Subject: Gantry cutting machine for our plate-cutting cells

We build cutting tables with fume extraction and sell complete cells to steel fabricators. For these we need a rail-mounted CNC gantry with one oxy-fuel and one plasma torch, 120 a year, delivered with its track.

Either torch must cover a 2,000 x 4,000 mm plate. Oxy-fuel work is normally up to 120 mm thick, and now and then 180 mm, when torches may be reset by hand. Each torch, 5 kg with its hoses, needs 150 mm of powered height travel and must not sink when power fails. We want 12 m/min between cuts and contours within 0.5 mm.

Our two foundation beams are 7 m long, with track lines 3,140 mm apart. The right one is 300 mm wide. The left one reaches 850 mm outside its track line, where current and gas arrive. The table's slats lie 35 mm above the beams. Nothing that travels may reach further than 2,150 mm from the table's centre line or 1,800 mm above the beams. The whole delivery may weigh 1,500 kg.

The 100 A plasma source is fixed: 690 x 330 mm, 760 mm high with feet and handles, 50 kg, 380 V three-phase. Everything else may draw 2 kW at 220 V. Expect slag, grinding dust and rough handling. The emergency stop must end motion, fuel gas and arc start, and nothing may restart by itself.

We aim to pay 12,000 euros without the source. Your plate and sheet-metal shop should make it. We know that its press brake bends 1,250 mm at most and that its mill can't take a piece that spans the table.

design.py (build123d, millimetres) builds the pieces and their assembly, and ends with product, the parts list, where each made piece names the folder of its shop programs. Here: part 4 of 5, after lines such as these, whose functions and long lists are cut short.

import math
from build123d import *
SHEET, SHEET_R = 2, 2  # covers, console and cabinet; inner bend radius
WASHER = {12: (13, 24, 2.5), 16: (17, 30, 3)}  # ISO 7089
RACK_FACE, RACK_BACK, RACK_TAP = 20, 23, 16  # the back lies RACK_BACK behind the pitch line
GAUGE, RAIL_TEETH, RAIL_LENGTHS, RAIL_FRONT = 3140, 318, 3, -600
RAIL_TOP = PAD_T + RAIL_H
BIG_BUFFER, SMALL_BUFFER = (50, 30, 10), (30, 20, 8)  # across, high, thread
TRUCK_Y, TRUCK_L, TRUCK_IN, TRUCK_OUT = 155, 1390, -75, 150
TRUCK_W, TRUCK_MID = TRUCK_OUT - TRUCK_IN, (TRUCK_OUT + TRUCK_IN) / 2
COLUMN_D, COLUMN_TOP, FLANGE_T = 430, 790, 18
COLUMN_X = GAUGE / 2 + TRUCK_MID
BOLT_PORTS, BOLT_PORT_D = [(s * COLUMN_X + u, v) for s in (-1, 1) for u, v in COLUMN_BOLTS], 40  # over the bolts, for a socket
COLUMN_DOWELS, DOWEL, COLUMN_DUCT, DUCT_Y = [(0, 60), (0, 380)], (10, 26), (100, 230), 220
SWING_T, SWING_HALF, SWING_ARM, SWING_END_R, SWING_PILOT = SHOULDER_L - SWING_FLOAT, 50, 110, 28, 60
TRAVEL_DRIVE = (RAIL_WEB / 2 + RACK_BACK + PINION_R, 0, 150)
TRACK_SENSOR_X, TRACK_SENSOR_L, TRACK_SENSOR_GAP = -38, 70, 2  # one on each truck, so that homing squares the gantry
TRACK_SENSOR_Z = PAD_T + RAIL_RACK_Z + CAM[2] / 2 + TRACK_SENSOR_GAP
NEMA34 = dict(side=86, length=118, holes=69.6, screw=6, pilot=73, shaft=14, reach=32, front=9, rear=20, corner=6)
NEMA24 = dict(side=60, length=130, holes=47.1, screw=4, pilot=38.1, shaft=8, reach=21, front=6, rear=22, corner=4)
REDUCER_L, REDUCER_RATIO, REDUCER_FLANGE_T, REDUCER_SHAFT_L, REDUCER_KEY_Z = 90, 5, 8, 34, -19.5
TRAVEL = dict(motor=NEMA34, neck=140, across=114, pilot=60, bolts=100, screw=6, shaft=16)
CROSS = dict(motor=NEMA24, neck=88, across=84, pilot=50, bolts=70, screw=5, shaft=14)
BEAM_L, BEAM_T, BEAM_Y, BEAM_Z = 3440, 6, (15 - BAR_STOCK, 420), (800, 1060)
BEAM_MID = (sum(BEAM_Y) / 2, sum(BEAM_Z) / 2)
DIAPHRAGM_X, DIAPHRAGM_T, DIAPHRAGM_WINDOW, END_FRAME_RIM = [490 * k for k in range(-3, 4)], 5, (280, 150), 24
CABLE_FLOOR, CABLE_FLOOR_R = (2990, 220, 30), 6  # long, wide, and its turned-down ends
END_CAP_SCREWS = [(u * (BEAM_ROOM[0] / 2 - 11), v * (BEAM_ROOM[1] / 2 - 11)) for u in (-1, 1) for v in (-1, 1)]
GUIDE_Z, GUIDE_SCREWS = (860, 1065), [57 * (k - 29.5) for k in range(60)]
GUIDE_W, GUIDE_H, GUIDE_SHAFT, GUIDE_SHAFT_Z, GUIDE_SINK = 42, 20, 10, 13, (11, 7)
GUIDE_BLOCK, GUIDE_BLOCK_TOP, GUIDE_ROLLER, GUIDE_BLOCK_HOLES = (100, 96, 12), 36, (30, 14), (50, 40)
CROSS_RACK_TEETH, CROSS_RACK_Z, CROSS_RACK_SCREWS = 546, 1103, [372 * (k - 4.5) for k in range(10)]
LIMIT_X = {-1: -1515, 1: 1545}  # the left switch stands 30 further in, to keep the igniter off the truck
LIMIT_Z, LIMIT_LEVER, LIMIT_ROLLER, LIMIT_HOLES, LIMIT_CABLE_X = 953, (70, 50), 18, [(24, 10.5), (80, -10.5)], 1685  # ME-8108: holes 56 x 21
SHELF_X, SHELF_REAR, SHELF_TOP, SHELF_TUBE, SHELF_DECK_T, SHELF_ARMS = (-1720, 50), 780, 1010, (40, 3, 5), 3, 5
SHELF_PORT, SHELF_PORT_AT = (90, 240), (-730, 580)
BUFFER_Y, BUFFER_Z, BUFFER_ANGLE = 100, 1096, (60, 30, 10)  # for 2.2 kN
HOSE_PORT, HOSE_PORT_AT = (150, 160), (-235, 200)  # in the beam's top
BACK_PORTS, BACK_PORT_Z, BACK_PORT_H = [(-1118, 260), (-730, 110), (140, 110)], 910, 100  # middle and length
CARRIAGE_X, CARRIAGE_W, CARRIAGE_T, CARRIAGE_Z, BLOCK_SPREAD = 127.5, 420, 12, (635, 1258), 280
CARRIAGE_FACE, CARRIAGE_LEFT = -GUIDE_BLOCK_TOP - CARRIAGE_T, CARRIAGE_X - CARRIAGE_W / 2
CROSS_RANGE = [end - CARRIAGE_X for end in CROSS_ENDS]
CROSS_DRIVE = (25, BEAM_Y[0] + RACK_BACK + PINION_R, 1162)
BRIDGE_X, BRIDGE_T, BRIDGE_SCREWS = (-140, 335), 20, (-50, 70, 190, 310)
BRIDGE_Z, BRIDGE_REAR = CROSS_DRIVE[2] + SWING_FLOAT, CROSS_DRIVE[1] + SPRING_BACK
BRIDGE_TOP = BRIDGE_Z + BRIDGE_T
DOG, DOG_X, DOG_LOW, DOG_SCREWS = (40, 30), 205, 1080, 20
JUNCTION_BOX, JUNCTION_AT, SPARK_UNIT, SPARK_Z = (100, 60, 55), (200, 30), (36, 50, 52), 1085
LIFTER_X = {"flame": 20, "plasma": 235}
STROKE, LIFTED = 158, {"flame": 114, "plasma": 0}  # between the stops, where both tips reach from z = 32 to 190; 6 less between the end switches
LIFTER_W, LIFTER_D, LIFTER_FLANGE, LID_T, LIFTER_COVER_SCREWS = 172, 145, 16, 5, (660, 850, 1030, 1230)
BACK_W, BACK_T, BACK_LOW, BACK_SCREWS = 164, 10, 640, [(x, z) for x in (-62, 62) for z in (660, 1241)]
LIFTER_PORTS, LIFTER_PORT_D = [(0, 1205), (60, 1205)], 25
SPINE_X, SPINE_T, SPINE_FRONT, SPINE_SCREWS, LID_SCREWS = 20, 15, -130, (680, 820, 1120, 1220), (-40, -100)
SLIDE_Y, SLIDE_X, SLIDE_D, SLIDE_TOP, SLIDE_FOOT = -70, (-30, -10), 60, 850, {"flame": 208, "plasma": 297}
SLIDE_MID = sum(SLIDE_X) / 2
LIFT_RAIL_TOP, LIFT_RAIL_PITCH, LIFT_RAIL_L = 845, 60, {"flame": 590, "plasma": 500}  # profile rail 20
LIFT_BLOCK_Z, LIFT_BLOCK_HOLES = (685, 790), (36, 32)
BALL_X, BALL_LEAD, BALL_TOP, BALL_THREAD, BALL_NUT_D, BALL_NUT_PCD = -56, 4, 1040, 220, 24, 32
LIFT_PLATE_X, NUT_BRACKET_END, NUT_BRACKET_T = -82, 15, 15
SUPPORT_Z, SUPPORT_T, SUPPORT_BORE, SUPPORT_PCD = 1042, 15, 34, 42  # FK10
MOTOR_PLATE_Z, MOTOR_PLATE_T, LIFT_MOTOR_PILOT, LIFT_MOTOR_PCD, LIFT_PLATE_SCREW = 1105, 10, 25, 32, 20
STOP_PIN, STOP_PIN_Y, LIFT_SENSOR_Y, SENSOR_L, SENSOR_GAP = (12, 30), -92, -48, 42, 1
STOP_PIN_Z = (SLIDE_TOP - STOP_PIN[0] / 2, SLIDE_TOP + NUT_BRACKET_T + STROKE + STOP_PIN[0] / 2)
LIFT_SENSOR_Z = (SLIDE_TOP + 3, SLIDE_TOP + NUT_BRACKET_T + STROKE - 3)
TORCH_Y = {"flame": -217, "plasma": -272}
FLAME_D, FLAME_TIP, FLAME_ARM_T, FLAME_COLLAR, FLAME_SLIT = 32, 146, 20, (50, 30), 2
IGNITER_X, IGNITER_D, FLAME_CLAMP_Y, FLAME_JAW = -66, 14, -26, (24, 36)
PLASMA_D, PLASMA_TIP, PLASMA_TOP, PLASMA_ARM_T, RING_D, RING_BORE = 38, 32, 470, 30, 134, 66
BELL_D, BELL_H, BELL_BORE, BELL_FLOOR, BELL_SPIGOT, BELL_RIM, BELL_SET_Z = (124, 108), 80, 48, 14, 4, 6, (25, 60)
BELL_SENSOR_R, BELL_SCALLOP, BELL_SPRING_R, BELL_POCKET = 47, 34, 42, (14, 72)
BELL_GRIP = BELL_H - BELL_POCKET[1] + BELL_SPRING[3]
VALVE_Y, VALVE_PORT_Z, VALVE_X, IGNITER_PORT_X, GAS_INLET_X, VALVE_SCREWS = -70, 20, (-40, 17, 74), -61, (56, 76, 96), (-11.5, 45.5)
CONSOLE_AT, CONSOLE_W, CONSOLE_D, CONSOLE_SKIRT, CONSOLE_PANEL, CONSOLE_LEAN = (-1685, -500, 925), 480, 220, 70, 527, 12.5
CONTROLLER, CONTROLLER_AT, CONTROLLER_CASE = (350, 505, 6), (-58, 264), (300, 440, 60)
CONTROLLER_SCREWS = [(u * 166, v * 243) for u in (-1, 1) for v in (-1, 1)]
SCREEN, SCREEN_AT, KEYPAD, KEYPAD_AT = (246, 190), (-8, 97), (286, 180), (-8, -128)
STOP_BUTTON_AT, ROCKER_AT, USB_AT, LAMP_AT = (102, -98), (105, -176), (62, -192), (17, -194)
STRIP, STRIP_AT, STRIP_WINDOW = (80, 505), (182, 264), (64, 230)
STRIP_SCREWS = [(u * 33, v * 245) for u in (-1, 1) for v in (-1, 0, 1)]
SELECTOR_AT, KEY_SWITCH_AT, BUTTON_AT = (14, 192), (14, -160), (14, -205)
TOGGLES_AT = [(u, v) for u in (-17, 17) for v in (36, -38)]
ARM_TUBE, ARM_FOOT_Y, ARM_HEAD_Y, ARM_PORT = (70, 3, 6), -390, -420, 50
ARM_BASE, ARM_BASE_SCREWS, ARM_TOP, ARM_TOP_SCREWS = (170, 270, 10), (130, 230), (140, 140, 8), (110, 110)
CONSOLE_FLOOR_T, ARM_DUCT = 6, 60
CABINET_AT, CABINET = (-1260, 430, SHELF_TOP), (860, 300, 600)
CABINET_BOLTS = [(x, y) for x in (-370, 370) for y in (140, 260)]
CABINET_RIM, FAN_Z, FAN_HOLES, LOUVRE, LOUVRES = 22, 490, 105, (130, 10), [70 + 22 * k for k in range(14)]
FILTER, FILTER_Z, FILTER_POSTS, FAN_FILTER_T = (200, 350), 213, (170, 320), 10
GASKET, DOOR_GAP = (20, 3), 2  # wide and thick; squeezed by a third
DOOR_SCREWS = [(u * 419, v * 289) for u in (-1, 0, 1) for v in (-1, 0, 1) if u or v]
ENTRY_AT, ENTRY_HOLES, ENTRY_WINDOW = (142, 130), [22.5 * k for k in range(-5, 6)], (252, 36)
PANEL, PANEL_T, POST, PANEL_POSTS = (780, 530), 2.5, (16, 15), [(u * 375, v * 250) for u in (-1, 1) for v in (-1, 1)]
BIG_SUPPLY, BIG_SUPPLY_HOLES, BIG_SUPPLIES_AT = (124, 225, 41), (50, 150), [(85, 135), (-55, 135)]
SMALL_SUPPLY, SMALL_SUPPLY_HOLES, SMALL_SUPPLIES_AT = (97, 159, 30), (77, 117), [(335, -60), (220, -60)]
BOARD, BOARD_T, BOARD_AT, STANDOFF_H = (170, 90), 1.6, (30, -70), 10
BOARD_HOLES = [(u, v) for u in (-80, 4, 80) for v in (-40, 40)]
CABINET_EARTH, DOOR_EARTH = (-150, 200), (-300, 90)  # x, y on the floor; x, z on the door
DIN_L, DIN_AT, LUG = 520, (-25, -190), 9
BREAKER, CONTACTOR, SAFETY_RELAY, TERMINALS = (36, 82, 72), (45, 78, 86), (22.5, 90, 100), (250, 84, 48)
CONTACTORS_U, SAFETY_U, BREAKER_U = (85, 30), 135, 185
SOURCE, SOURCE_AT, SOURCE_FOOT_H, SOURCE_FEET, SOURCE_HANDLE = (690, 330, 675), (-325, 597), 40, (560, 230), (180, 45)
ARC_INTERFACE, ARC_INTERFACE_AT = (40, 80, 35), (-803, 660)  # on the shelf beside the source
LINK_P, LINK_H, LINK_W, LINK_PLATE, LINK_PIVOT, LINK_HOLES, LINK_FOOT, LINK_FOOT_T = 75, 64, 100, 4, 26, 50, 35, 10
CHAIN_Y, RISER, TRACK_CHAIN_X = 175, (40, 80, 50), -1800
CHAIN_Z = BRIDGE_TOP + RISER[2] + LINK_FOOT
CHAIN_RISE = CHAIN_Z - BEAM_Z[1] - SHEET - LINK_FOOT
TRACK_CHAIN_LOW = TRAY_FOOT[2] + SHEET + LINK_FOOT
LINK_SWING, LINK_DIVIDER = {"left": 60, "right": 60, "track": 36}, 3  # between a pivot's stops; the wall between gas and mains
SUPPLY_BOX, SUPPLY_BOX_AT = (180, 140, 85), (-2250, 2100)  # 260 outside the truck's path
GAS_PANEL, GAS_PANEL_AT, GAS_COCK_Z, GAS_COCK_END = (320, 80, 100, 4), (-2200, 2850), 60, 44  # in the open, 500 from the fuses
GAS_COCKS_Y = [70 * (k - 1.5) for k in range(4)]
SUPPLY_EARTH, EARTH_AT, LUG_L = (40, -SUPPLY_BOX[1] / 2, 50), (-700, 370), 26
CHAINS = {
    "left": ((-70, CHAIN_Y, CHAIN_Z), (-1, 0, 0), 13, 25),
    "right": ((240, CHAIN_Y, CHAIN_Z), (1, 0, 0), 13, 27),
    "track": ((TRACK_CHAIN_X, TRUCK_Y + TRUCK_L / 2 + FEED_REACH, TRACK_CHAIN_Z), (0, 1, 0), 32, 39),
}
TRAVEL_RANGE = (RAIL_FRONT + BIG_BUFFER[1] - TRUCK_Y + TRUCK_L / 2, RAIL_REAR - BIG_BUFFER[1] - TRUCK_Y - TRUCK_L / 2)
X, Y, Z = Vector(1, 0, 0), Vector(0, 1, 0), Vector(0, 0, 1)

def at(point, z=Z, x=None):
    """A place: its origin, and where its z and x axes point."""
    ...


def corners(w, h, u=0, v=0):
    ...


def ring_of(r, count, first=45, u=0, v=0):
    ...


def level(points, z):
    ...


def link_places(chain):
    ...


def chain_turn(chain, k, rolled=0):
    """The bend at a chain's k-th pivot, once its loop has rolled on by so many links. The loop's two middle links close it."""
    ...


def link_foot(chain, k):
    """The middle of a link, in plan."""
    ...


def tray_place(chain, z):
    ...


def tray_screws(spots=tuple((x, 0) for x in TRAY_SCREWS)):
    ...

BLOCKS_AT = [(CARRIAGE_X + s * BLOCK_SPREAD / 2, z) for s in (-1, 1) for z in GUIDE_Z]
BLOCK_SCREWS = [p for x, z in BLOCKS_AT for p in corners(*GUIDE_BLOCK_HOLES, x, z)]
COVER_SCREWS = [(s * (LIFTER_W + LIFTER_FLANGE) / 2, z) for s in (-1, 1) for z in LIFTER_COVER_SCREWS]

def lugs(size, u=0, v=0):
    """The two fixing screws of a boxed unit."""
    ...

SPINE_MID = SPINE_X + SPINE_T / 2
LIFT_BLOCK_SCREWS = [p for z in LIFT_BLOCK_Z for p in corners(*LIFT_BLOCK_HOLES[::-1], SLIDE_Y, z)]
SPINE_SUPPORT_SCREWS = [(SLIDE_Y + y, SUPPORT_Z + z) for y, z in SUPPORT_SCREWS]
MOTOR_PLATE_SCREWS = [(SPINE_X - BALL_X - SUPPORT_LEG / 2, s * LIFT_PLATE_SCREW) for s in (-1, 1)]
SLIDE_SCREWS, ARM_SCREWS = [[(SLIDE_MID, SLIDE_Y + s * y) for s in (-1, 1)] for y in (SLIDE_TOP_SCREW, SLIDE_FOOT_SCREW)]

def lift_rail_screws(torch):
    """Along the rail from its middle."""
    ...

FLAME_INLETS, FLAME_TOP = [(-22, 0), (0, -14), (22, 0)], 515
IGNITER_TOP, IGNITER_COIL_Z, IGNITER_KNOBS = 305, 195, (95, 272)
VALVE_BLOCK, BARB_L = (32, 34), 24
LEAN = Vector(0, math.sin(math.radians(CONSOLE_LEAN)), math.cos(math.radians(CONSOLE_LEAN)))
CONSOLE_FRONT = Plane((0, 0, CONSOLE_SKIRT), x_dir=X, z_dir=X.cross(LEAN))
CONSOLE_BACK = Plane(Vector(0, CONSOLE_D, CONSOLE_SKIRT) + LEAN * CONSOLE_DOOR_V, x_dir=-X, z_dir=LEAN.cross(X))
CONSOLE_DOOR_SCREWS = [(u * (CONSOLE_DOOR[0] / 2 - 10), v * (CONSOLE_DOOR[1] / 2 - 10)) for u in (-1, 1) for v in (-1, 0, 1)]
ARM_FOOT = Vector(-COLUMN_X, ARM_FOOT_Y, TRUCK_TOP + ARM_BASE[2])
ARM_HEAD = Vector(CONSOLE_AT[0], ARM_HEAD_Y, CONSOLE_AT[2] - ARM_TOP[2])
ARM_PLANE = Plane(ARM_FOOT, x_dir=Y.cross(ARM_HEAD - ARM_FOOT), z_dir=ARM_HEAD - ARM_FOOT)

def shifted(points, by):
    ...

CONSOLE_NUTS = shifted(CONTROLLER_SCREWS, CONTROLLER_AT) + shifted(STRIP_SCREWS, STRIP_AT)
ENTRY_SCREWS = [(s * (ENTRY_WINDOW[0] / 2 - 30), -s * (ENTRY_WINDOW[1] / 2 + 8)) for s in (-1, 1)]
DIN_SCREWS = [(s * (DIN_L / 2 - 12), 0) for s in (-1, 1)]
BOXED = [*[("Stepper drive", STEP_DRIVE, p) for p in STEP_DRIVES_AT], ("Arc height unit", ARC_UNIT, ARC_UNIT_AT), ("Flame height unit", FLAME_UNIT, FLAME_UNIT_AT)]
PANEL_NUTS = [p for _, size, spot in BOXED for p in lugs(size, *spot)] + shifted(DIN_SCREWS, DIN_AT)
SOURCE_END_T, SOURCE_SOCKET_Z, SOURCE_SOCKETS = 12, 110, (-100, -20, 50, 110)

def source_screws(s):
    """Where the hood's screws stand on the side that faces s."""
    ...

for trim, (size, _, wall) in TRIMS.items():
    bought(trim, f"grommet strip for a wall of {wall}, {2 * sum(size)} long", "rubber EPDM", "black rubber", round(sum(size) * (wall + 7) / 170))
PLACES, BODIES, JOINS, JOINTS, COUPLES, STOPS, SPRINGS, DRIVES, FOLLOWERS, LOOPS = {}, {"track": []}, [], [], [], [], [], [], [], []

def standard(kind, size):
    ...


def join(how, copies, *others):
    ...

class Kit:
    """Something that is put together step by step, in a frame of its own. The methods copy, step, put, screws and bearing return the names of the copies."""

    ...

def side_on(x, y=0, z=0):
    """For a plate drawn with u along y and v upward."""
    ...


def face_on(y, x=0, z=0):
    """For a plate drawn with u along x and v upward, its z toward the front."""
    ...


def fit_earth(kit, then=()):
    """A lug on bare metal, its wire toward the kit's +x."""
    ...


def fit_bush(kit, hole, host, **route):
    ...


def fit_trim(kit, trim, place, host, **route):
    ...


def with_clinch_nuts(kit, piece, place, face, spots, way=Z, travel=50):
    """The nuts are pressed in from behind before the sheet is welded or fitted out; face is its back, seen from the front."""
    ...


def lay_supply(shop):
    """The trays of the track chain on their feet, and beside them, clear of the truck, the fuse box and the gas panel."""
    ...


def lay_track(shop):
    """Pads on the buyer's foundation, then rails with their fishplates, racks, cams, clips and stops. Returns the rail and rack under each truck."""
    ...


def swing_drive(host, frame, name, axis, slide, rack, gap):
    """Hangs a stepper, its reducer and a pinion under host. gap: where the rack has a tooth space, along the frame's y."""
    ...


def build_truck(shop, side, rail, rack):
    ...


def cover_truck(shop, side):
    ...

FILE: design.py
def build_beam(shop):
    """MIG welded round its diaphragms, the top last, and stress-relieved; feet and guide bars are set true and welded to it afterwards. Then guides, rack, buffers and chain trays. Returns the rack and the buffers."""
    kit, (y, z) = shop.aside(), BEAM_MID
    bottom = kit.put("Beam bottom", Pos(0, 0, BEAM_Z[0]))
    front = kit.put("Beam front", face_on(BEAM_Y[0] + BEAM_T), way=-Y)
    ribs = kit.put("Diaphragm", *[side_on(x, y, z) for x in DIAPHRAGM_X])
    join("weld", kit.put("Cable floor", Pos(0, y, z - DIAPHRAGM_WINDOW[1] / 2), travel=CABLE_FLOOR[2] + 5, then=[X * BEAM_L]), *ribs)
    ribs = ribs + kit.put("End frame", *[at((s * BEAM_L / 2, y, z), s * X, s * Y) for s in (-1, 1)])
    back = kit.put("Beam back", face_on(BEAM_Y[1], 0, z), way=Y)
    top = kit.put("Beam top", Pos(0, 0, BEAM_Z[1] - BEAM_T))
    join("weld", ribs, *bottom, *front, *back)
    join("weld", bottom + top, *front, *back)
    tube, inset = SHELF_TOP - SHELF_DECK_T - SHELF_TUBE[0] / 2, SHELF_TUBE[0] / 2
    arms = kit.put("Shelf arm", *[at((SHELF_X[0] + inset + k * (SHELF_X[1] - SHELF_X[0] - 2 * inset) / (SHELF_ARMS - 1), BEAM_Y[1], tube), Y, X) for k in range(SHELF_ARMS)], way=Y)
    rail = kit.put("Shelf rail", side_on(SHELF_X[0], SHELF_REAR - inset, tube), way=Y)
    join("weld", arms, *back, *rail)
    shelf = kit.put("Shelf deck", Pos(0, 0, SHELF_TOP))
    join("weld", arms + rail + back, *shelf)
    angles = [at((DOG_X + end + s * (DOG[0] / 2 + SMALL_BUFFER[1]), BUFFER_Y, BEAM_Z[1]), Z, s * X) for s, end in zip((-1, 1), CROSS_RANGE)]
    join("weld", kit.put("Buffer angle", *angles), *top)
    join("weld", kit.put("Beam foot", *[Pos(s * COLUMN_X, 0, COLUMN_TOP) for s in (-1, 1)], way=-Z), *bottom)
    for bar, height in zip(("Lower guide bar", "Upper guide bar"), GUIDE_Z):
        join("weld", kit.put(bar, face_on(0, 0, height), way=-Y), *front)
    shop.mount("beam", kit)
    shop.put(standard("Washer", "M16"), *[Pos(p) for p in level(BOLT_PORTS, BEAM_Z[0] + BEAM_T)], travel=300)
    shop.put(standard("Bolt", "M16x40"), *[Pos(p) for p in level(BOLT_PORTS, BEAM_Z[0] + BEAM_T + WASHER[16][2])], travel=300)
    join("snap", shop.put("Hole plug", *[Pos(p) for p in level(BOLT_PORTS, BEAM_Z[1])]), *top)
    for s in (-1, 1):
        fit_trim(shop, "Duct trim", Pos(s * COLUMN_X, DUCT_Y, BEAM_Z[0] + BEAM_T), f"Column flange-{1 + (s > 0)}", travel=70, then=[s * X * TRUCK_W])
    fit_trim(shop, "Hose trim", Pos(*HOSE_PORT_AT, BEAM_Z[1]), *top)
    fit_trim(shop, "Shelf trim", Pos(*SHELF_PORT_AT, SHELF_TOP), *shelf)
    for trim, (x, _) in zip(("Cabinet trim", "Source trim", "Source trim"), BACK_PORTS):
        fit_trim(shop, trim, at((x, BEAM_Y[1], BACK_PORT_Z), Y, X), *back, travel=30)
    shop.put("Guide", *[face_on(0, 0, height) for height in GUIDE_Z], way=-Y)
    shop.screws("Cap screw", 6, 25, -Y, *[(x, GUIDE_SINK[1] - GUIDE_H, height) for height in GUIDE_Z for x in GUIDE_SCREWS])
    rack = shop.put("Cross rack", at((0, BEAM_Y[0] + RACK_BACK, CROSS_RACK_Z), Z, Y))[0]
    shop.screws("Sunk screw", 6, 25, -Y, *[(x, 0, CROSS_RACK_Z) for x in CROSS_RACK_SCREWS])
    buffers = []
    for place in angles:
        angle = shop.within(place * Pos(0, 0, BUFFER_Z - BEAM_Z[1]))
        buffers += angle.put("Cross buffer", at((0, 0, 0), -X), way=-X)
        angle.screws("Cap screw", SMALL_BUFFER[2], 20, X, (BUFFER_ANGLE[2], 0, 0))
    fit_earth(shop.within(at((*EARTH_AT, BEAM_Z[1]), Z, Y)))
    for s in (-1, 1):
        fit_bush(shop.within(face_on(BEAM_Y[0], s * LIMIT_CABLE_X, LIMIT_Z)), 18, *front)
    for chain in ("left", "right"):
        shop.put("Chain tray", tray_place(chain, BEAM_Z[1]))
    shop.screws("Button screw", 5, 8, Z, *level(tray_screws(), BEAM_Z[1] + SHEET))
    for x, height in BLOCKS_AT[::-1]:
        shop.put("Guide block", face_on(0, x, height), way=-X, travel=BEAM_L / 2 + x + GUIDE_BLOCK[0], body="carriage")
    return rack, buffers


def fit_limit_switches(shop, plate):
    for s, name in ((-1, "left limit"), (1, "right limit")):
        kit = shop.within(at((LIMIT_X[s], BEAM_Y[0], LIMIT_Z), -Y, s * X))
        _, lever = kit.step([kit.copy("Limit switch"), kit.copy("Limit lever", Rot(0, 0, math.degrees(math.atan2(-s * LIMIT_LEVER[1], -LIMIT_LEVER[0]))), name)])
        kit.screws("Cap screw", 4, 30, Z, *level(LIMIT_HOLES, 24))
        kit.joint(name, "hinge", shop.body, (0, 0, 48), s * Z, range=[0, 70])  # trips by 20; the carriage takes it to 30
        FOLLOWERS.append({"joint": name, "between": [lever, plate], "toward": -1})


SPARK_PLACE = at((CARRIAGE_LEFT, CARRIAGE_FACE + CARRIAGE_T / 2, SPARK_Z), -X, -Y)


def build_carriage(shop, rack):
    kit = shop.aside(body="carriage")
    plate = kit.put("Carriage plate", face_on(CARRIAGE_FACE))
    kit.put("Bridge", Pos(0, 0, BRIDGE_Z), way=Y)
    kit.screws("Sunk screw", 8, 30, -Y, *[(x, CARRIAGE_FACE, BRIDGE_Z + BRIDGE_T / 2) for x in BRIDGE_SCREWS])
    dog = kit.put("Stop dog", Pos(DOG_X, BUFFER_Y, BRIDGE_Z), way=-Z)
    kit.screws("Cap screw", 6, 30, Z, *[(DOG_X + s * DOG_SCREWS / 2, BUFFER_Y, BRIDGE_TOP) for s in (-1, 1)])
    motor = swing_drive(kit, at(CROSS_DRIVE, Z, Y), "cross", "Cross", "carriage", rack, CROSS_DRIVE[0])
    for piece, size, place in (("Junction box", JUNCTION_BOX, Pos(*JUNCTION_AT, BRIDGE_TOP)), ("Spark unit", SPARK_UNIT, SPARK_PLACE)):
        kit.within(place).put(piece)
        kit.within(place).screws("Cap screw", 4, 10, Z, *level(lugs(size), 2))
    shop.mount("carriage", kit, Z, 500)
    shop.within(body="carriage").screws("Sunk screw", 6, 20, -Y, *[(x, CARRIAGE_FACE, z) for x, z in BLOCK_SCREWS])
    return plate[0], dog[0], motor


def build_lifter(shop, torch):
    """Built on the bench, then screwed to the carriage and covered. Returns a kit on the slide."""
    lift, screw = f"{torch} lift", f"{torch} screw"
    fixed = shop.within(Pos(LIFTER_X[torch], CARRIAGE_FACE, 0), "carriage")
    kit, raised = fixed.aside(), Pos(0, 0, LIFTED[torch])
    kit.put("Lifter spine", side_on(SPINE_X))
    pins = kit.put(standard("Dowel", f"{STOP_PIN[0]}x{STOP_PIN[1]}"), *[at((SPINE_X + SPINE_T, STOP_PIN_Y, z), -X) for z in STOP_PIN_Z], way=X)
    join("press", pins, f"Lifter spine-{len(PLACES['Lifter spine'])}")
    slide = kit.aside(raised, lift)
    rail_z = LIFT_RAIL_TOP - LIFT_RAIL_L[torch] / 2
    slide.put("Flame slide" if torch == "flame" else "Slide", Pos(SLIDE_MID, SLIDE_Y, SLIDE_FOOT[torch]))
    slide.put("Flame rail" if torch == "flame" else "Lift rail", at((SLIDE_X[1], SLIDE_Y, rail_z), X, Z), way=X)
    slide.screws("Cap screw", 5, 20, X, *[(SLIDE_X[1] + 9, SLIDE_Y, rail_z + z) for z in lift_rail_screws(torch)])
    for z in LIFT_BLOCK_Z:
        slide.put("Lift block", at((SLIDE_X[1], SLIDE_Y, z - LIFTED[torch]), X, Z), travel=SLIDE_TOP + LIFTED[torch] + 80 - z, body="carriage")
    bracket = slide.put("Nut bracket", Pos(BALL_X, SLIDE_Y, SLIDE_TOP))
    slide.screws("Cap screw", 6, 30, Z, *level(SLIDE_SCREWS, SLIDE_TOP + NUT_BRACKET_T))
    kit.mount(f"{torch} slide", slide, -X)
    kit.screws("Cap screw", 5, 20, X, *[(SPINE_X + SPINE_T, y, z) for y, z in LIFT_BLOCK_SCREWS])
    column, nut_z = kit.within(Pos(BALL_X, SLIDE_Y, 0)), SLIDE_TOP + NUT_BRACKET_T + LIFTED[torch]
    spindle, nut = column.step([column.copy("Ball screw", Pos(0, 0, BALL_TOP), screw), column.copy("Ball nut", Pos(0, 0, nut_z), lift)], Z, 80 + LIFTED[torch])
    column.within(body=lift).screws("Cap screw", 4, 20, Z, *level(ring_of(BALL_NUT_PCD / 2, 4), nut_z + 10))
    column.put("Support plate", Pos(0, 0, SUPPORT_Z), travel=60)
    kit.screws("Cap screw", 6, 30, X, *[(SPINE_X + SPINE_T, y, z) for y, z in SPINE_SUPPORT_SCREWS])
    column.step([column.copy("Screw support", Pos(0, 0, SUPPORT_Z + SUPPORT_T)), column.copy("Support core", Pos(0, 0, BALL_TOP), screw)], Z, 60)
    column.screws("Cap screw", 4, 20, Z, *level(ring_of(SUPPORT_PCD / 2, 4), SUPPORT_Z + SUPPORT_T + 10))
    coupling = column.put("Coupling", Pos(0, 0, MOTOR_PLATE_Z - 26), body=screw)
    head, seat = column.aside(Pos(0, 0, MOTOR_PLATE_Z)), Pos(0, 0, MOTOR_PLATE_T)
    head.put("Motor plate")
    motor = head.step([head.copy("Lift motor", seat), head.copy("Lift motor shaft", seat, screw)])
    head.screws("Cap screw", 4, 16, -Z, *level(ring_of(LIFT_MOTOR_PCD / 2, 4), 0))
    column.mount(f"{torch} motor", head)
    join("clamp", coupling, spindle, motor[1])
    column.screws("Cap screw", 5, 20, Z, *level(MOTOR_PLATE_SCREWS, MOTOR_PLATE_Z + MOTOR_PLATE_T))
    kit.put("Proximity switch", *[at((NUT_BRACKET_END + SENSOR_GAP, LIFT_SENSOR_Y, z), X) for z in LIFT_SENSOR_Z], way=X)
    kit.put("Switch nut", *[at((SPINE_X + SPINE_T, LIFT_SENSOR_Y, z), X) for z in LIFT_SENSOR_Z], way=X)
    kit.put("Lifter back", face_on(0), way=Y)
    kit.screws("Sunk screw", 6, 25, Y, *[(SPINE_MID, 0, z) for z in SPINE_SCREWS])
    fixed.mount(f"{torch} lifter", kit, -Y)
    fixed.screws("Cap screw", 6, 20, -Y, *[(x, -BACK_T, z) for x, z in BACK_SCREWS])
    for x, z in LIFTER_PORTS:
        fit_bush(fixed.within(face_on(-BACK_T, x, z)), LIFTER_PORT_D, "Carriage plate-1", travel=28, then=[Y * 80])
    fixed.put("Valve lid" if torch == "flame" else "Lifter lid", Pos(0, 0, CARRIAGE_Z[1]))
    fixed.screws("Sunk screw", 5, 16, Z, *[(SPINE_MID, y, CARRIAGE_Z[1]) for y in LID_SCREWS])
    fixed.put("Lifter cover", Pos(0, 0, CARRIAGE_Z[0]), way=-Y, travel=LIFTER_D + 10)
    fixed.screws("Button screw", 4, 10, -Y, *[(x, -SHEET, z) for x, z in COVER_SCREWS])
    ends = [-LIFTED[torch], STROKE - LIFTED[torch]]
    fixed.joint(lift, "slide", "carriage", (SLIDE_X[1], SLIDE_Y, sum(LIFT_BLOCK_Z) / 2), Z, range=ends)
    fixed.joint(screw, "hinge", "carriage", (BALL_X, SLIDE_Y, BALL_TOP), Z)
    STOPS.extend({"joint": lift, "at": end, "between": [*bracket, pin]} for end, pin in zip(ends, pins))
    COUPLES.append({"follows": screw, "drive": lift, "ratio": -360 / BALL_LEAD, "between": [spindle, nut], "unit": True})
    DRIVES.append({"joint": lift, "by": motor, "rated": 1100, "peak": 2200, "speed": 25 if torch == "flame" else 28})
    return fixed.within(raised, lift)


def hang_flame_torch(slide):
    foot = SLIDE_FOOT["flame"]
    arm = slide.put("Flame arm", Pos(0, 0, foot), way=-Z)
    slide.screws("Cap screw", 8, 40, -Z, *level(ARM_SCREWS, foot - FLAME_ARM_T))
    eye, mid = slide.within(Pos(0, TORCH_Y["flame"], foot)), -FLAME_ARM_T / 2
    eye.put("Torch collar")
    torch = eye.within(Pos(0, 0, FLAME_TIP - LIFTED["flame"] - foot))
    knobs = [torch.copy("Fuel knob", at((40, 0, 460), X)), torch.copy("Oxygen knob", at((-40, 0, 460), -X)), torch.copy("Oxygen knob", at((0, -32, 482), -Y))]
    barrel = torch.step([torch.copy("Flame torch"), torch.copy("Flame nozzle"), *knobs], Z, 230)[0]
    eye.screws("Set screw", 6, 8, -Y, (0, -FLAME_D / 2 - 8, FLAME_COLLAR[1] / 2))
    eye.screws("Cap screw", 6, 45, X, (FLAME_JAW[0], FLAME_CLAMP_Y, mid))
    join("clamp", arm, barrel)
    fork = eye.within(Pos(IGNITER_X, 0, 0))
    fork.step([fork.copy("Igniter"), fork.copy("Igniter coil", at((-13, 0, IGNITER_COIL_Z), -X, Z)), *[fork.copy("Igniter knob", at((0, -16, z), -Y)) for z in IGNITER_KNOBS]], -X)
    fork.screws("Set screw", 6, 10, -Y, (0, -IGNITER_D / 2 - 10, mid))
    valves = slide.within(Pos(0, VALVE_Y, CARRIAGE_Z[1] - LIFTED["flame"]), "carriage")
    valves.step([valves.copy("Valve block"), valves.copy("Valve coils", Pos(0, 0, VALVE_BLOCK[1]))])
    valves.screws("Cap screw", 5, 40, Z, *[(x, 0, VALVE_BLOCK[1]) for x in VALVE_SCREWS])
    return {"on": barrel, "at": torch.point((0, 0, 0)), "payload_kg": 5}


def hang_plasma_torch(slide):
    foot = SLIDE_FOOT["plasma"]
    slide.put("Plasma arm", Pos(0, 0, foot), way=-Z)
    slide.screws("Cap screw", 8, 50, -Z, *level(ARM_SCREWS, foot - PLASMA_ARM_T))
    seat, floor = slide.within(Pos(0, TORCH_Y["plasma"], foot)), BELL_H - BELL_POCKET[1]
    seat.put("Torch bell")
    seat.put("Bell spring", *[Pos(p) for p in level(ring_of(BELL_SPRING_R, 3, 30), floor)], travel=BELL_H)
    seat.put("Bell screw", *[Pos(p) for p in level(ring_of(BELL_SPRING_R, 3, 30), BELL_GRIP)], travel=BELL_H + 15)
    seat.put("Proximity switch", *[Pos(p) for p in level(ring_of(BELL_SENSOR_R, 3, 90), 0.5)], travel=90)
    seat.put("Switch nut", *[Pos(p) for p in level(ring_of(BELL_SENSOR_R, 3, 90), BELL_FLOOR)], travel=80)
    seat.put("Torch bush", Pos(0, 0, BELL_H), travel=100)
    torch = seat.within(Pos(0, 0, PLASMA_TIP - foot))
    barrel = torch.step([torch.copy(f"Plasma {part}") for part in ("torch", "ring", "cup", "nozzle")], Z, 360)[0]
    seat.screws("Set screw", 6, 35, X, *[(PLASMA_D / 2 + 35, 0, z) for z in BELL_SET_Z], then=[X * 20])
    return {"on": barrel, "at": torch.point((0, 0, 0)), "payload_kg": 5}


def build_console(shop):
    """Arm and box are MIG welded; the box's seams are stitched and ground."""
    post = shop.aside()
    base = post.put("Arm base", Pos(ARM_FOOT - Z * ARM_BASE[2]))
    join("weld", post.put("Console arm", Location(ARM_PLANE)), *base, *post.put("Arm top", Pos(ARM_HEAD)))
    shop.mount("console arm", post)
    shop.screws("Cap screw", 6, 16, Z, *level(corners(*ARM_BASE_SCREWS, ARM_FOOT.X, ARM_FOOT.Y), ARM_FOOT.Z))
    kit = shop.within(Pos(*CONSOLE_AT))
    box = kit.aside()
    skins = with_clinch_nuts(box, "Console back", Location(), Location(CONSOLE_BACK.offset(-SHEET)), CONSOLE_DOOR_SCREWS)
    over_arm = Pos(0, ARM_HEAD_Y - CONSOLE_AT[1], SHEET)
    floor = box.put("Console floor", over_arm, way=-Y, travel=CONSOLE_D)
    skins += with_clinch_nuts(box, "Console front", Location(), Location(CONSOLE_FRONT.offset(-SHEET)), CONSOLE_NUTS, -Y)
    join("weld", skins[:1] + floor, skins[1])
    join("weld", floor, skins[0])
    for s in (-1, 1):
        join("weld", skins + floor, *box.put("Console side", side_on(s * (CONSOLE_W - SHEET) / 2), way=s * X))
    kit.mount("console", box)
    kit.within(over_arm).screws("Cap screw", 6, 16, Z, *level(corners(*ARM_TOP_SCREWS), CONSOLE_FLOOR_T))
    fit_bush(kit.within(over_arm * Pos(0, 0, CONSOLE_FLOOR_T)), ARM_PORT, *floor, travel=200, then=[Y * CONSOLE_D])
    unit, face = kit.within(Location(CONSOLE_FRONT) * Pos(*CONTROLLER_AT)), CONTROLLER[2]
    fitted = [("Screen", (*SCREEN_AT, face - 3)), ("Keypad", (*KEYPAD_AT, face)), ("Start key", (11, -146, face)), ("Pause key", (49, -146, face)), ("Power rocker", (*ROCKER_AT, face))]
    fitted += [("Controller", (0, 0, 0)), ("Stop guard", (*STOP_BUTTON_AT, face)), ("Stop button", (*STOP_BUTTON_AT, face))]
    unit.step([unit.copy(piece, Pos(p)) for piece, p in fitted], Z, 80)
    unit.screws("Button screw", 4, 12, Z, *level(CONTROLLER_SCREWS, face))
    panel = kit.within(Location(CONSOLE_FRONT) * Pos(*STRIP_AT))
    strip, large = panel.aside(), {"Selector": SELECTOR_AT, "Key switch": KEY_SWITCH_AT, "Push button": BUTTON_AT}
    strip.put("Switch strip")
    for piece, spot in large.items():
        strip.put(piece, Pos(*spot, SHEET))
    strip.put("Toggle", *[Pos(*spot, SHEET) for spot in TOGGLES_AT])
    strip.put("Panel nut", *[at((*spot, 0), -Z, X) for spot in large.values()], way=-Z)
    strip.put("Switch nut", *[at((*spot, 0), -Z, X) for spot in TOGGLES_AT], way=-Z)
    panel.mount("switch strip", strip)
    panel.screws("Button screw", 4, 8, Z, *level(STRIP_SCREWS, SHEET))
    back = kit.within(Location(CONSOLE_BACK))
    back.put("Console door")
    back.screws("Button screw", 4, 8, Z, *level(CONSOLE_DOOR_SCREWS, SHEET))


PANEL_PLACE = Pos(*CABINET_AT) * at((0, SHEET + POST[1] + PANEL_T, CABINET[2] / 2), Y, -X)

FLOOR_POST, DOOR_POST = Pos(*CABINET_EARTH, SHEET), at((DOOR_EARTH[0], CABINET[1] + DOOR_GAP, DOOR_EARTH[1]), -Y, X)


def build_cabinet(shop):
    """The shell's seams are welded tight; the mounting plate is fitted out on the bench. Air comes in through a mat at each side and leaves by the fan."""
    kit, (w, d, h) = shop.within(Pos(*CABINET_AT)), CABINET
    box, rear = kit.aside(), at((0, d, h / 2), Y, -X)
    shell = box.put("Cabinet shell")
    posts = box.put("Panel post", *[at((u, SHEET, h / 2 + v), Y) for u, v in PANEL_POSTS], way=Y)
    sides = [at((s * (w / 2 - SHEET), d / 2, FILTER_Z), -s * X, Y) for s in (-1, 1)]
    for place in sides:
        posts = posts + box.within(place).put("Panel post", *[Pos(*p) for p in corners(*FILTER_POSTS)])
    floor = with_clinch_nuts(box, "Cabinet floor", Location(), Pos(*ENTRY_AT), ENTRY_SCREWS, -Z)
    join("weld", box.put("Panel post", FLOOR_POST, travel=h), *floor)
    frame = with_clinch_nuts(box, "Door frame", rear, rear * Pos(0, 0, -SHEET), DOOR_SCREWS, Y)
    join("weld", posts + floor + frame + box.put("Cabinet roof", Pos(0, 0, h - SHEET)), *shell)
    kit.mount("cabinet", box)
    kit.screws("Cap screw", 6, 12, Z, *level(CABINET_BOLTS, SHEET))
    kit.put(standard("Nut", "M6"), *[at(p, -Z) for p in level(CABINET_BOLTS, -SHELF_DECK_T)], way=-Z)
    fit_earth(kit.within(FLOOR_POST * Pos(0, 0, POST[1])), then=[Z * 20, Y * d])
    for place in sides:
        side = kit.within(place)
        side.put("Filter mat", travel=40, then=[X * d])
        side.put("Filter grid", Pos(0, 0, POST[1]), travel=40, then=[X * d])
        side.screws("Cap screw", 6, 12, Z, *level(corners(*FILTER_POSTS), POST[1] + SHEET))
    for piece, x in (("Fan filter", 0), ("Fan", FAN_FILTER_T)):
        kit.put(piece, side_on(SHEET - w / 2 + x, d / 2, FAN_Z), way=X, travel=40, then=[Y * d])
    kit.screws("Button screw", 4, 20, -X, *[(-w / 2, y, z) for y, z in corners(FAN_HOLES, FAN_HOLES, d / 2, FAN_Z)])
    panel = shop.aside(PANEL_PLACE)
    with_clinch_nuts(panel, "Mounting plate", Location(), Pos(0, 0, -PANEL_T), PANEL_NUTS)
    for piece, size, spot in BOXED:
        panel.put(piece, Pos(*spot))
    panel.screws("Cap screw", 4, 8, Z, *[(*p, 2) for _, size, spot in BOXED for p in lugs(size, *spot)])
    for piece, spread, spots, screw, length in (("Drive supply", BIG_SUPPLY_HOLES, BIG_SUPPLIES_AT, 4, 6), ("Control supply", SMALL_SUPPLY_HOLES, SMALL_SUPPLIES_AT, 3, 5)):
        panel.put(piece, *[Pos(*spot) for spot in spots])
        panel.screws("Cap screw", screw, length, -Z, *[(*p, -PANEL_T) for spot in spots for p in corners(*spread, *spot)])
    rail = panel.put("Top-hat rail", Pos(*DIN_AT))
    panel.screws("Cap screw", 4, 8, Z, *level(shifted(DIN_SCREWS, DIN_AT), 1))
    for piece, u in (("Terminal row", -ENTRY_AT[0]), *[("Contactor", u) for u in CONTACTORS_U[::-1]], ("Safety relay", SAFETY_U), ("Breaker", BREAKER_U)):
        join("clamp", panel.put(piece, Pos(u, DIN_AT[1]), way=X, travel=DIN_L), *rail)
    panel.put("Standoff", *[Pos(*p) for p in shifted(BOARD_HOLES, BOARD_AT)])
    panel.put(standard("Nut", "M3"), *[at((*p, -PANEL_T), -Z) for p in shifted(BOARD_HOLES, BOARD_AT)], way=-Z)
    panel.put("Relay board", Pos(*BOARD_AT, STANDOFF_H))
    panel.screws("Cap screw", 3, 6, Z, *level(shifted(BOARD_HOLES, BOARD_AT), STANDOFF_H + BOARD_T))
    shop.mount("mounting plate", panel, Y, d + 20)
    shop.within(PANEL_PLACE).screws("Cap screw", 6, 12, Z, *level(PANEL_POSTS, 0))
    kit.put("Entry plate", Pos(*ENTRY_AT, SHEET), travel=10)
    kit.screws("Cap screw", 4, 12, Z, *level(shifted(ENTRY_SCREWS, ENTRY_AT), SHEET + 6))
    join("glue", kit.put("Door gasket", rear, way=Y), *frame)
    door = kit.aside()
    join("weld", door.put("Cabinet door", rear * Pos(0, 0, DOOR_GAP)), *door.put("Panel post", DOOR_POST, way=-Y))
    fit_earth(door.within(DOOR_POST * Pos(0, 0, POST[1])))
    kit.mount("cabinet door", door, Y)
    kit.within(rear).screws("Button screw", 4, 10, Z, *level(DOOR_SCREWS, DOOR_GAP + SHEET))


def fit_source(shop):
    """The interface beside it keeps the cutting voltage out of the cabinet."""
    kit, interface = shop.within(Pos(*SOURCE_AT, SHELF_TOP)), shop.within(Pos(*ARC_INTERFACE_AT, SHELF_TOP))
    heads = [kit.copy("Source screw", place) for s in (-1, 1) for place in source_screws(s)]
    kit.step([kit.copy("Source frame"), kit.copy("Source case"), kit.copy("Work socket", at((SOURCE[0] / 2, SOURCE_SOCKETS[0], SOURCE_SOCKET_Z), X)), *heads])
    kit.screws("Cap screw", 8, 16, -Z, *level(corners(*SOURCE_FEET), -SHELF_DECK_T))
    interface.put("Arc interface")
    interface.screws("Cap screw", 4, 6, Z, *level(lugs(ARC_INTERFACE), 2))


def link_body(chain, k):
    """The first link is screwed to what moves, and the last one to the tray."""
    moving, fixed = ("gantry", "track") if chain == "track" else ("carriage", "gantry")
    return moving if k == 0 else fixed if k == CHAINS[chain][3] - 1 else f"{chain} chain {k}"


def lay_chain(shop, chain):
    """The fixed end is screwed down first; the rest is clipped together aside and lowered into it."""
    places, last, kind = link_places(chain), CHAINS[chain][3] - 1, "Track" if chain == "track" else "Chain"
    anchor, head = shop.within(places[last] * Rot(180, 0, 0), link_body(chain, last)), shop.within(places[0], link_body(chain, 0))
    screws = [(LINK_P / 2, s * LINK_HOLES / 2, LINK_FOOT_T - LINK_FOOT) for s in (-1, 1)]
    anchor.put(f"{kind} end")
    anchor.screws("Cap screw", 5, 20, Z, *screws)
    if chain != "track":
        shop.put("Chain riser", Pos(*link_foot(chain, 0), BRIDGE_TOP), body="carriage")
    kit = shop.aside()
    for k, place in enumerate(places[:last]):
        link = kit.within(place, link_body(chain, k))
        link.put(f"{kind} link" if k else f"{kind} end", way=X, travel=LINK_P)
        if k:
            turn = chain_turn(chain, k)
            link.joint(link.body, "hinge", link_body(chain, k - 1), (0, 0, 0), Y, range=[-turn, LINK_SWING[chain] - turn], limp=True)
    LOOPS.append({"between": [link.body, anchor.body], "at": anchor.point((0, 0, 0)), "axis": link.way(Y)})
    for s in (-1, 1):
        link.step([kit.copy(f"{kind} pivot", places[k] * at((0, s * LINK_W / 2, 0), s * Y), link_body(chain, k)) for k in range(1, last)], s * Y, 15)
    shop.mount(f"{chain} chain", kit, Z, 350)
    for s in (-1, 1):
        anchor.put(f"{kind} pivot", at((0, s * LINK_W / 2, 0), s * Y), way=s * Y, travel=15, then=[Z * 250])
    head.screws("Cap screw", 5, 16 if chain == "track" else 70, Z, *screws)


def fit_end_caps(shop):
    for s in (-1, 1):
        kit = shop.within(at((s * BEAM_L / 2, *BEAM_MID), s * X, s * Y))
        kit.put("End cap")
        kit.screws("Button screw", 5, 10, Z, *level(END_CAP_SCREWS, SHEET))


def assemble():
    """Fills the lists above. Returns the steps, and the two tool points."""
    floor = Kit("track")
    lay_supply(floor)
    gantry, under = floor.within(body="gantry"), lay_track(floor)
    floor.joint("gantry", "slide", "track", (GAUGE / 2, TRUCK_Y, RAIL_TOP), Y, range=list(TRAVEL_RANGE), lifts_off=True)
    floor.joint("carriage", "slide", "gantry", (CARRIAGE_X, -GUIDE_SHAFT_Z, GUIDE_Z[1]), X, range=list(CROSS_RANGE))
    for side, buffers in ((-1, (1, 2)), (1, (3, 4))):
        ends, motor = build_truck(gantry, side, *under[side])
        STOPS.extend({"joint": "gantry", "at": end, "between": [plate, f"Track buffer-{k}"]} for end, plate, k in zip(TRAVEL_RANGE, ends, buffers))
    DRIVES.append({"joint": "gantry", "by": motor, "rated": 2000, "peak": 4000, "speed": 200})
    rack, buffers = build_beam(gantry)
    plate, dog, motor = build_carriage(gantry, rack)
    STOPS.extend({"joint": "carriage", "at": end, "between": [dog, buffer]} for end, buffer in zip(CROSS_RANGE, buffers))
    DRIVES.append({"joint": "carriage", "by": motor, "rated": 530, "peak": 1060, "speed": 200})  # half of 4.5 N m x 5 x 0.95 at 20 mm
    fit_limit_switches(gantry, plate)
    slides = [build_lifter(gantry, torch) for torch in LIFTER_X]
    tools = [hang_flame_torch(slides[0]), hang_plasma_torch(slides[1])]
    build_cabinet(gantry)
    fit_source(gantry)
    build_console(gantry)
    for chain in CHAINS:
        lay_chain(gantry, chain)
    fit_end_caps(gantry)
    for side in (-1, 1):
        cover_truck(gantry, side)
    return floor.steps, tools


# ---------------------------------------------------------------- Cables and hoses
RUBBER, GREY, GREEN, RED, BLUE, EARTH = "#141414 rubber", "grey rubber", "#226b38 rubber", "#8e2420 rubber", "blue rubber", "#8fb521 rubber"
BEND_RADII = 4  # diameters
SUPPLY_Y, SUPPLY_Z, SIGNAL_Z, GAS_APART = 270, 897, 870, 30  # lanes over the beam's cable floor; room between hoses and mains
ENTRY_Y, TERMINAL_FACE = CABINET_AT[1] + ENTRY_AT[1], PANEL_PLACE.position + Vector(0, TERMINALS[2], DIN_AT[1])
_ = None


class Lead:
    """A cable or hose, laid from one end. Each method returns the lead."""

    def __init__(self, d, finish, body, start, heading):
        self.d, self.body, self.entry = d, body, {"d": d, "finish": finish, "through": []}
        self.past(start, heading)

    def on(self, body):
        self.body = body
        return self

    def past(self, point, heading):
        self.end = Vector(point)
        self.entry["through"].append([self.body, [round(v, 2) for v in self.end], [round(v, 4) for v in Vector(heading).normalized()]])
        return self

    def run(self, *stops):
        """Straight runs with round corners; _ keeps a coordinate."""
        line = [self.end]
        for stop in stops:
            line.append(Vector([old if new is _ else new for old, new in zip(line[-1], stop)]))
        ways = [(b - a).normalized() for a, b in zip(line, line[1:])]
        for corner, before, after in zip(line[1:], ways, ways[1:]):
            reach = BEND_RADII * self.d * math.tan(math.radians(before.get_angle(after)) / 2) + (self.d if before.dot(after) > 0.5 else 0)
            if (corner - before * reach - self.end).dot(before) > 2:
                self.past(corner - before * reach, before)
            self.past(corner + after * reach, after)
        return self.past(line[-1], ways[-1]) if (line[-1] - self.end).length > 0.5 else self

    def hang(self, *points):
        """A free curve through all points but the last, which only gives the way on."""
        line = [self.end, *map(Vector, points)]
        for a, b, c in zip(line, line[1:], line[2:]):
            self.past(b, (b - a).normalized() + (c - b).normalized())
        return self

    def chain(self, chain, side, up):
        """From a drag chain's fixed end to its moving end."""
        for k, place in reversed(list(enumerate(link_places(chain)[:-1]))):
            self.on(link_body(chain, k)).past((place * Pos(LINK_P / 2, side, up)).position, -Plane(place).x_dir)
        return self


def supply_line(d, finish, start, side, up):
    """Along the floor, then through the track chain, the left truck and its column. Cables lie at one side of the chain's separator, hoses at the other."""
    x, lane = TRACK_CHAIN_X - side, SUPPLY_Y - side - math.copysign(GAS_APART / 2, side)
    lead = Lead(d, finish, "track", start, X).run((x - 280, _, _), (x - 140, _, TRACK_CHAIN_LOW - up), (x, _, _), (_, link_foot("track", -2)[1] - LINK_P / 2, _))
    return lead.chain("track", side, up).run((_, lane, _), (-COLUMN_X - up, _, _), (_, _, SUPPLY_Z + up), (DIAPHRAGM_X[0] + 50, _, _))


def from_box(d, side, up):
    return supply_line(d, RUBBER, (SUPPLY_BOX_AT[0] + SUPPLY_BOX[0] / 2, SUPPLY_BOX_AT[1] + 44 + 2 * side, TRACK_CHAIN_LOW - 1.5 * up), side, up)


def from_cock(k, d, finish, side, up):
    return supply_line(d, finish, (GAS_PANEL_AT[0] - GAS_PANEL[3] + GAS_COCK_END, GAS_PANEL_AT[1] + GAS_COCKS_Y[k], GAS_COCK_Z), side, up)


def entry_x(k):
    return CABINET_AT[0] + ENTRY_AT[0] + ENTRY_HOLES[k]


def from_cabinet(k, d, *stops):
    """From the terminal row down through the k-th grommet, and on along the stops."""
    return Lead(d, GREY if d > 10 else RUBBER, "gantry", TERMINAL_FACE + X * (entry_x(k) - TERMINAL_FACE.X), Y).run((_, ENTRY_Y, _), (_, _, SIGNAL_Z), *stops)

def supply_lines():
    rear, front, y, z = SOURCE_AT[0] - SOURCE[0] / 2, SOURCE_AT[0] + SOURCE[0] / 2 + 14, SOURCE_AT[1], SHELF_TOP + SOURCE_SOCKET_Z
    lug, interface = Vector(*SUPPLY_BOX_AT) + Vector(SUPPLY_EARTH) + Vector(LUG_L, -3.6, 0), Vector(*ARC_INTERFACE_AT, SHELF_TOP)
    return [
        supply_line(6, EARTH, lug, -32, -10).run((EARTH_AT[0], _, _), (_, y - 90, _), (_, _, BEAM_Z[1] + 3.6), (_, EARTH_AT[1] + LUG_L, _)),  # earth of the gantry
        from_box(10, -32, 10).run((entry_x(0), _, _), (_, ENTRY_Y, _), (_, _, TERMINAL_FACE.Z), (_, TERMINAL_FACE.Y, _)),  # 220 V
        from_box(18, -12, 10).run((rear - 80, _, _), (_, y, _), (_, _, z), (rear, _, _)),  # 380 V
        from_box(14, -12, -10).run((BACK_PORTS[2][0], _, _), (_, y + SOURCE_SOCKETS[0], _), (_, _, z), (front, _, _)),  # work lead
        from_cock(0, 12, BLUE, 12, 10).run((rear - 55, _, _), (_, y - 60, _), (_, _, z), (rear, _, _)),  # air
        from_cabinet(9, 8, (_, interface.Y + 15, _), (rear - 65, _, _), (_, _, SHELF_TOP + 18), (interface.X + ARC_INTERFACE[0] / 2, _, _)),  # start, arc transfer and divided voltage, all at 24 V or less
        Lead(8, RUBBER, "gantry", interface + Z * ARC_INTERFACE[2], Z).run((_, _, z), (rear, _, _)),  # start contact and cutting voltage
        Lead(25, RUBBER, "gantry", (front, y + SOURCE_SOCKETS[1], z), X).run((200, _, _), (_, CHAIN_Y, CHAIN_Z - CHAIN_RISE - 6), (330, _, _)).chain("right", 0, 6)
        .past((240, CHAIN_Y, CHAIN_Z + 6), -X).past((142, 77, CHAIN_Z + 10), -Y).hang((185, -25, 1285), (280, -125, 1295), (333, -222, 1248), (338, -255, 1130), (312, -262, 944), (270, -290, 777))
        .on("plasma lift").past((LIFTER_X["plasma"], CARRIAGE_FACE + TORCH_Y["plasma"], PLASMA_TOP + 100), -Z).run((_, _, PLASMA_TOP)),  # torch lead: current, pilot arc and air
    ]


def gas_lines():
    """Fuel, heating oxygen and cutting oxygen to the valves, and from there to the torch and the igniter."""
    x, y, z, reach = LIFTER_X["flame"], CARRIAGE_FACE + VALVE_Y, CARRIAGE_Z[1] + VALVE_PORT_Z, VALVE_BLOCK[0] / 2 + BARB_L
    torch_y, up, leads = CARRIAGE_FACE + TORCH_Y["flame"], z - CHAIN_Z, []
    for k, inlet in enumerate(GAS_INLET_X):
        lane = CHAIN_Y - 15 + 20 * k
        hose = from_cock(3 - k, 14, GREEN if k else RED, *((32, 10), (32, -10), (12, -10))[k]).run((-900, _, _), (-600, lane, _), (HOSE_PORT_AT[0] - 15, _, _), (_, _, CHAIN_Z - CHAIN_RISE - up), (-330, _, _))
        leads.append(hose.chain("left", CHAIN_Y - lane, up).run((x + inlet, _, _), (_, y + reach, _)))
    loops = [
        (2, [(0, -310, 1205), (73, -410, 1084), (154, -450, 962), (172, -430, 872), (115, -340, 790), (50, -275, 730)]),
        (0, [(48, -290, 1200), (63, -365, 1056), (91, -400, 947), (100, -385, 851), (55, -315, 770), (5, -270, 720)]),
        (1, [(104, -280, 1200), (128, -350, 1070), (160, -395, 955), (152, -395, 875), (85, -345, 795), (25, -290, 735)]),
    ]
    for outlet, (inlet, loop) in zip(VALVE_X, loops):
        u, v = FLAME_INLETS[inlet]
        hose = Lead(16, GREEN, "carriage", (x + outlet, y - reach, z), -Y).hang(*loop[:3]).on("flame lift").hang(*loop[3:])
        leads.append(hose.past((x + u, torch_y + v, FLAME_TIP + FLAME_TOP), -Z))
    top, coil = Vector(x + IGNITER_X, torch_y, SLIDE_FOOT["flame"] + LIFTED["flame"] + IGNITER_TOP), IGNITER_TOP - IGNITER_COIL_Z
    loop = [Vector(p) for p in ((-39, -290, 1240), (-37, -450, 1110), (-34, -520, 977), (-34, -450, 841), (-44, -325, 750), (-46, -265, 690))]  # stays right of the console at the left buffer
    spark = (SPARK_PLACE * Pos(0, -10, SPARK_UNIT[2])).position
    leads.append(Lead(14, GREEN, "carriage", (x + IGNITER_PORT_X, y - reach, z), -Y).hang(*loop[:3]).on("flame lift").hang(*loop[3:]).past(top, -Z))
    for d, finish, start, shift, end in ((5, RED, spark, 16 * X, top + Vector(12, 0, -IGNITER_TOP + 36)), (4, RUBBER, spark + 12 * Z, 10 * X, top + Vector(-29, 28, 13 - coil))):
        wire = Lead(d, finish, "carriage", start, -X).hang(start + Vector(-48, -15, 95), (-150, -95, start.Z + 190), (-95, -140, start.Z + 225), (-38, -185, start.Z + 220), *[p + shift - 8 * Y for p in loop[:3]])
        leads.append(wire.on("flame lift").hang(*[p + shift - 8 * Y for p in loop[3:]]).past(end + 90 * Z, -Z).run(end))  # spark, and the igniter's solenoid
    return leads


def gantry_lines():
    socket, socket_z = NEMA34["side"] / 2 + 10, TRAVEL_DRIVE[2] + TRAVEL["neck"] + REDUCER_L + NEMA34["length"] - 11
    leads, lower = [], CHAIN_Z - CHAIN_RISE + 11
    for s, k, lane in ((-1, 1, 180), (1, 6, 125)):  # travel motors
        over = (s * (GAUGE / 2 + TRAVEL_DRIVE[0]), TRUCK_Y + s * (socket + 45), socket_z + 85)
        leads.append(from_cabinet(k, 9, (_, lane, _), (s * (COLUMN_X + 25), _, _), (_, _, 660), over, (_, _, socket_z), (_, TRUCK_Y + s * socket, _)))
    for s, k in ((-1, 4), (1, 5)):  # limit switches
        leads.append(from_cabinet(k, 6, (_, 112, _), (s * 1520, _, _), (s * LIMIT_CABLE_X, _, LIMIT_Z), (_, BEAM_Y[0] - 13, _), (LIMIT_X[s] + s * 108, _, _)))
    for s, k, lane in ((-1, 3, 125), (1, 10, 215)):  # track switches
        sensor = (s * (GAUGE / 2 + TRACK_SENSOR_X), TRUCK_Y - SWING_ARM, TRACK_SENSOR_Z + TRACK_SENSOR_L)
        leads.append(from_cabinet(k, 5, (_, lane, _), (s * (COLUMN_X - 30), _, _), (_, _, 660), (*sensor[:2], 400), sensor))
    face = Plane(Pos(*CONSOLE_AT) * Location(CONSOLE_FRONT))
    console = from_cabinet(2, 14, (_, 150, _), (-COLUMN_X, _, _), (_, _, 750), (-COLUMN_X - 80, _, 590), (_, _, 420), (_, -100, _), (-COLUMN_X, -280, _), (_, ARM_FOOT_Y, _), ARM_FOOT, ARM_HEAD)
    leads.append(console.past(face.from_local_coords((0, CONTROLLER_AT[1] - CONTROLLER_CASE[1] / 2, -50)), LEAN))
    for u, v in shifted([SELECTOR_AT, KEY_SWITCH_AT, BUTTON_AT, *TOGGLES_AT], STRIP_AT):
        path = [face.from_local_coords(p) for p in ((u, v, SHEET - 38), (u, v, -u / 2), (u - 130, v, -u / 2), (u - 130, v, -CONTROLLER_CASE[2]))]
        leads.append(Lead(4, GREY, "gantry", path[0], -face.z_dir).run(*path[1:]))
    motor = Vector(CROSS_DRIVE) + Vector(-NEMA24["side"] / 2 - 10, 0, CROSS["neck"] + REDUCER_L + NEMA24["length"] - 11)
    cross = from_cabinet(7, 9, (_, CHAIN_Y - 35, _), (HOSE_PORT_AT[0] + 45, _, _), (_, _, lower), (-330, _, _)).chain("left", 35, -11)
    leads.append(cross.run((0, _, _), (_, _, 1330), (motor.X - 38, motor.Y, 1390), (_, _, motor.Z), motor))
    loom = from_cabinet(8, 14, (_, CHAIN_Y + 15, _), (HOSE_PORT_AT[0] + 45, _, _), (_, _, lower), (-330, _, _)).chain("left", -15, -11)
    return [*leads, loom.run((-20, _, _), (90, _, BRIDGE_TOP + 28), (JUNCTION_AT[0], _, _), (_, JUNCTION_AT[1] + JUNCTION_BOX[1] / 2, _))]


def carriage_lines():
    """Everything on the carriage, to the junction box."""
    (left, right), front = [JUNCTION_AT[0] + s * JUNCTION_BOX[0] / 2 for s in (-1, 1)], JUNCTION_AT[1] - JUNCTION_BOX[1] / 2
    (motor_port, z), (sensor_port, z), leads = *LIFTER_PORTS, []
    for torch, x in LIFTER_X.items():
        last = [(_, 5, _), (left, _, _)] if torch == "flame" else [(_, front, _)]
        leads.append(Lead(6, RUBBER, "carriage", (x + BALL_X + 27, CARRIAGE_FACE + SLIDE_Y, z), X).run((x + motor_port, _, _), *last))
        for k, height in enumerate(LIFT_SENSOR_Z):
            wire = Lead(4, GREY, "carriage", (x + NUT_BRACKET_END + SENSOR_GAP + SENSOR_L, CARRIAGE_FACE + LIFT_SENSOR_Y, height), X)
            leads.append(wire.run((x + 80 - 5 * k, _, _), (_, _, 1080), (x + sensor_port + 3 - 6 * k, _, 1150), (_, _, z), (_, 18 + 6 * k, _), (left if torch == "flame" else right, _, _)))
    x, y = LIFTER_X["plasma"], CARRIAGE_FACE + TORCH_Y["plasma"]
    for k, (u, v) in enumerate(ring_of(BELL_SENSOR_R, 3, 90, x, y)):  # the bell's switches
        lane = x + motor_port + (0, -5, 5)[k]
        wire = Lead(4, RUBBER, "plasma lift", (u, v, SLIDE_FOOT["plasma"] + 0.5 + SENSOR_L), Z).run((_, _, 395), *[(_, y + 45, _)] * (k > 0), (lane, y + 105, 400), (_, CARRIAGE_FACE - 120, 440), (_, _, 470))
        leads.append(wire.on("carriage").past((lane, CARRIAGE_FACE - 120, 760), Z).run((_, _, z + (6, 4, 4)[k]), (_, front, _)))
    for k, u in enumerate(VALVE_X):
        wire = Lead(5, RUBBER, "carriage", (LIFTER_X["flame"] + u, CARRIAGE_FACE + VALVE_Y + 30, CARRIAGE_Z[1] + VALVE_BLOCK[1] + 60), Z)
        leads.append(wire.run((_, _, 1425 - 20 * k), (left - 22, -8 - 7 * k, 1370 - 12 * k), (_, _, z + 14), (_, 38 + 7 * k, _), (left, _, _)))
    spark = Lead(4, RUBBER, "carriage", (SPARK_PLACE * Pos(6, SPARK_UNIT[1] / 2, 30)).position, Z)
    return [*leads, spark.run((_, _, BRIDGE_TOP + 12), (_, -12, _), (90, _, _), (120, 8, _), (left, _, _))]
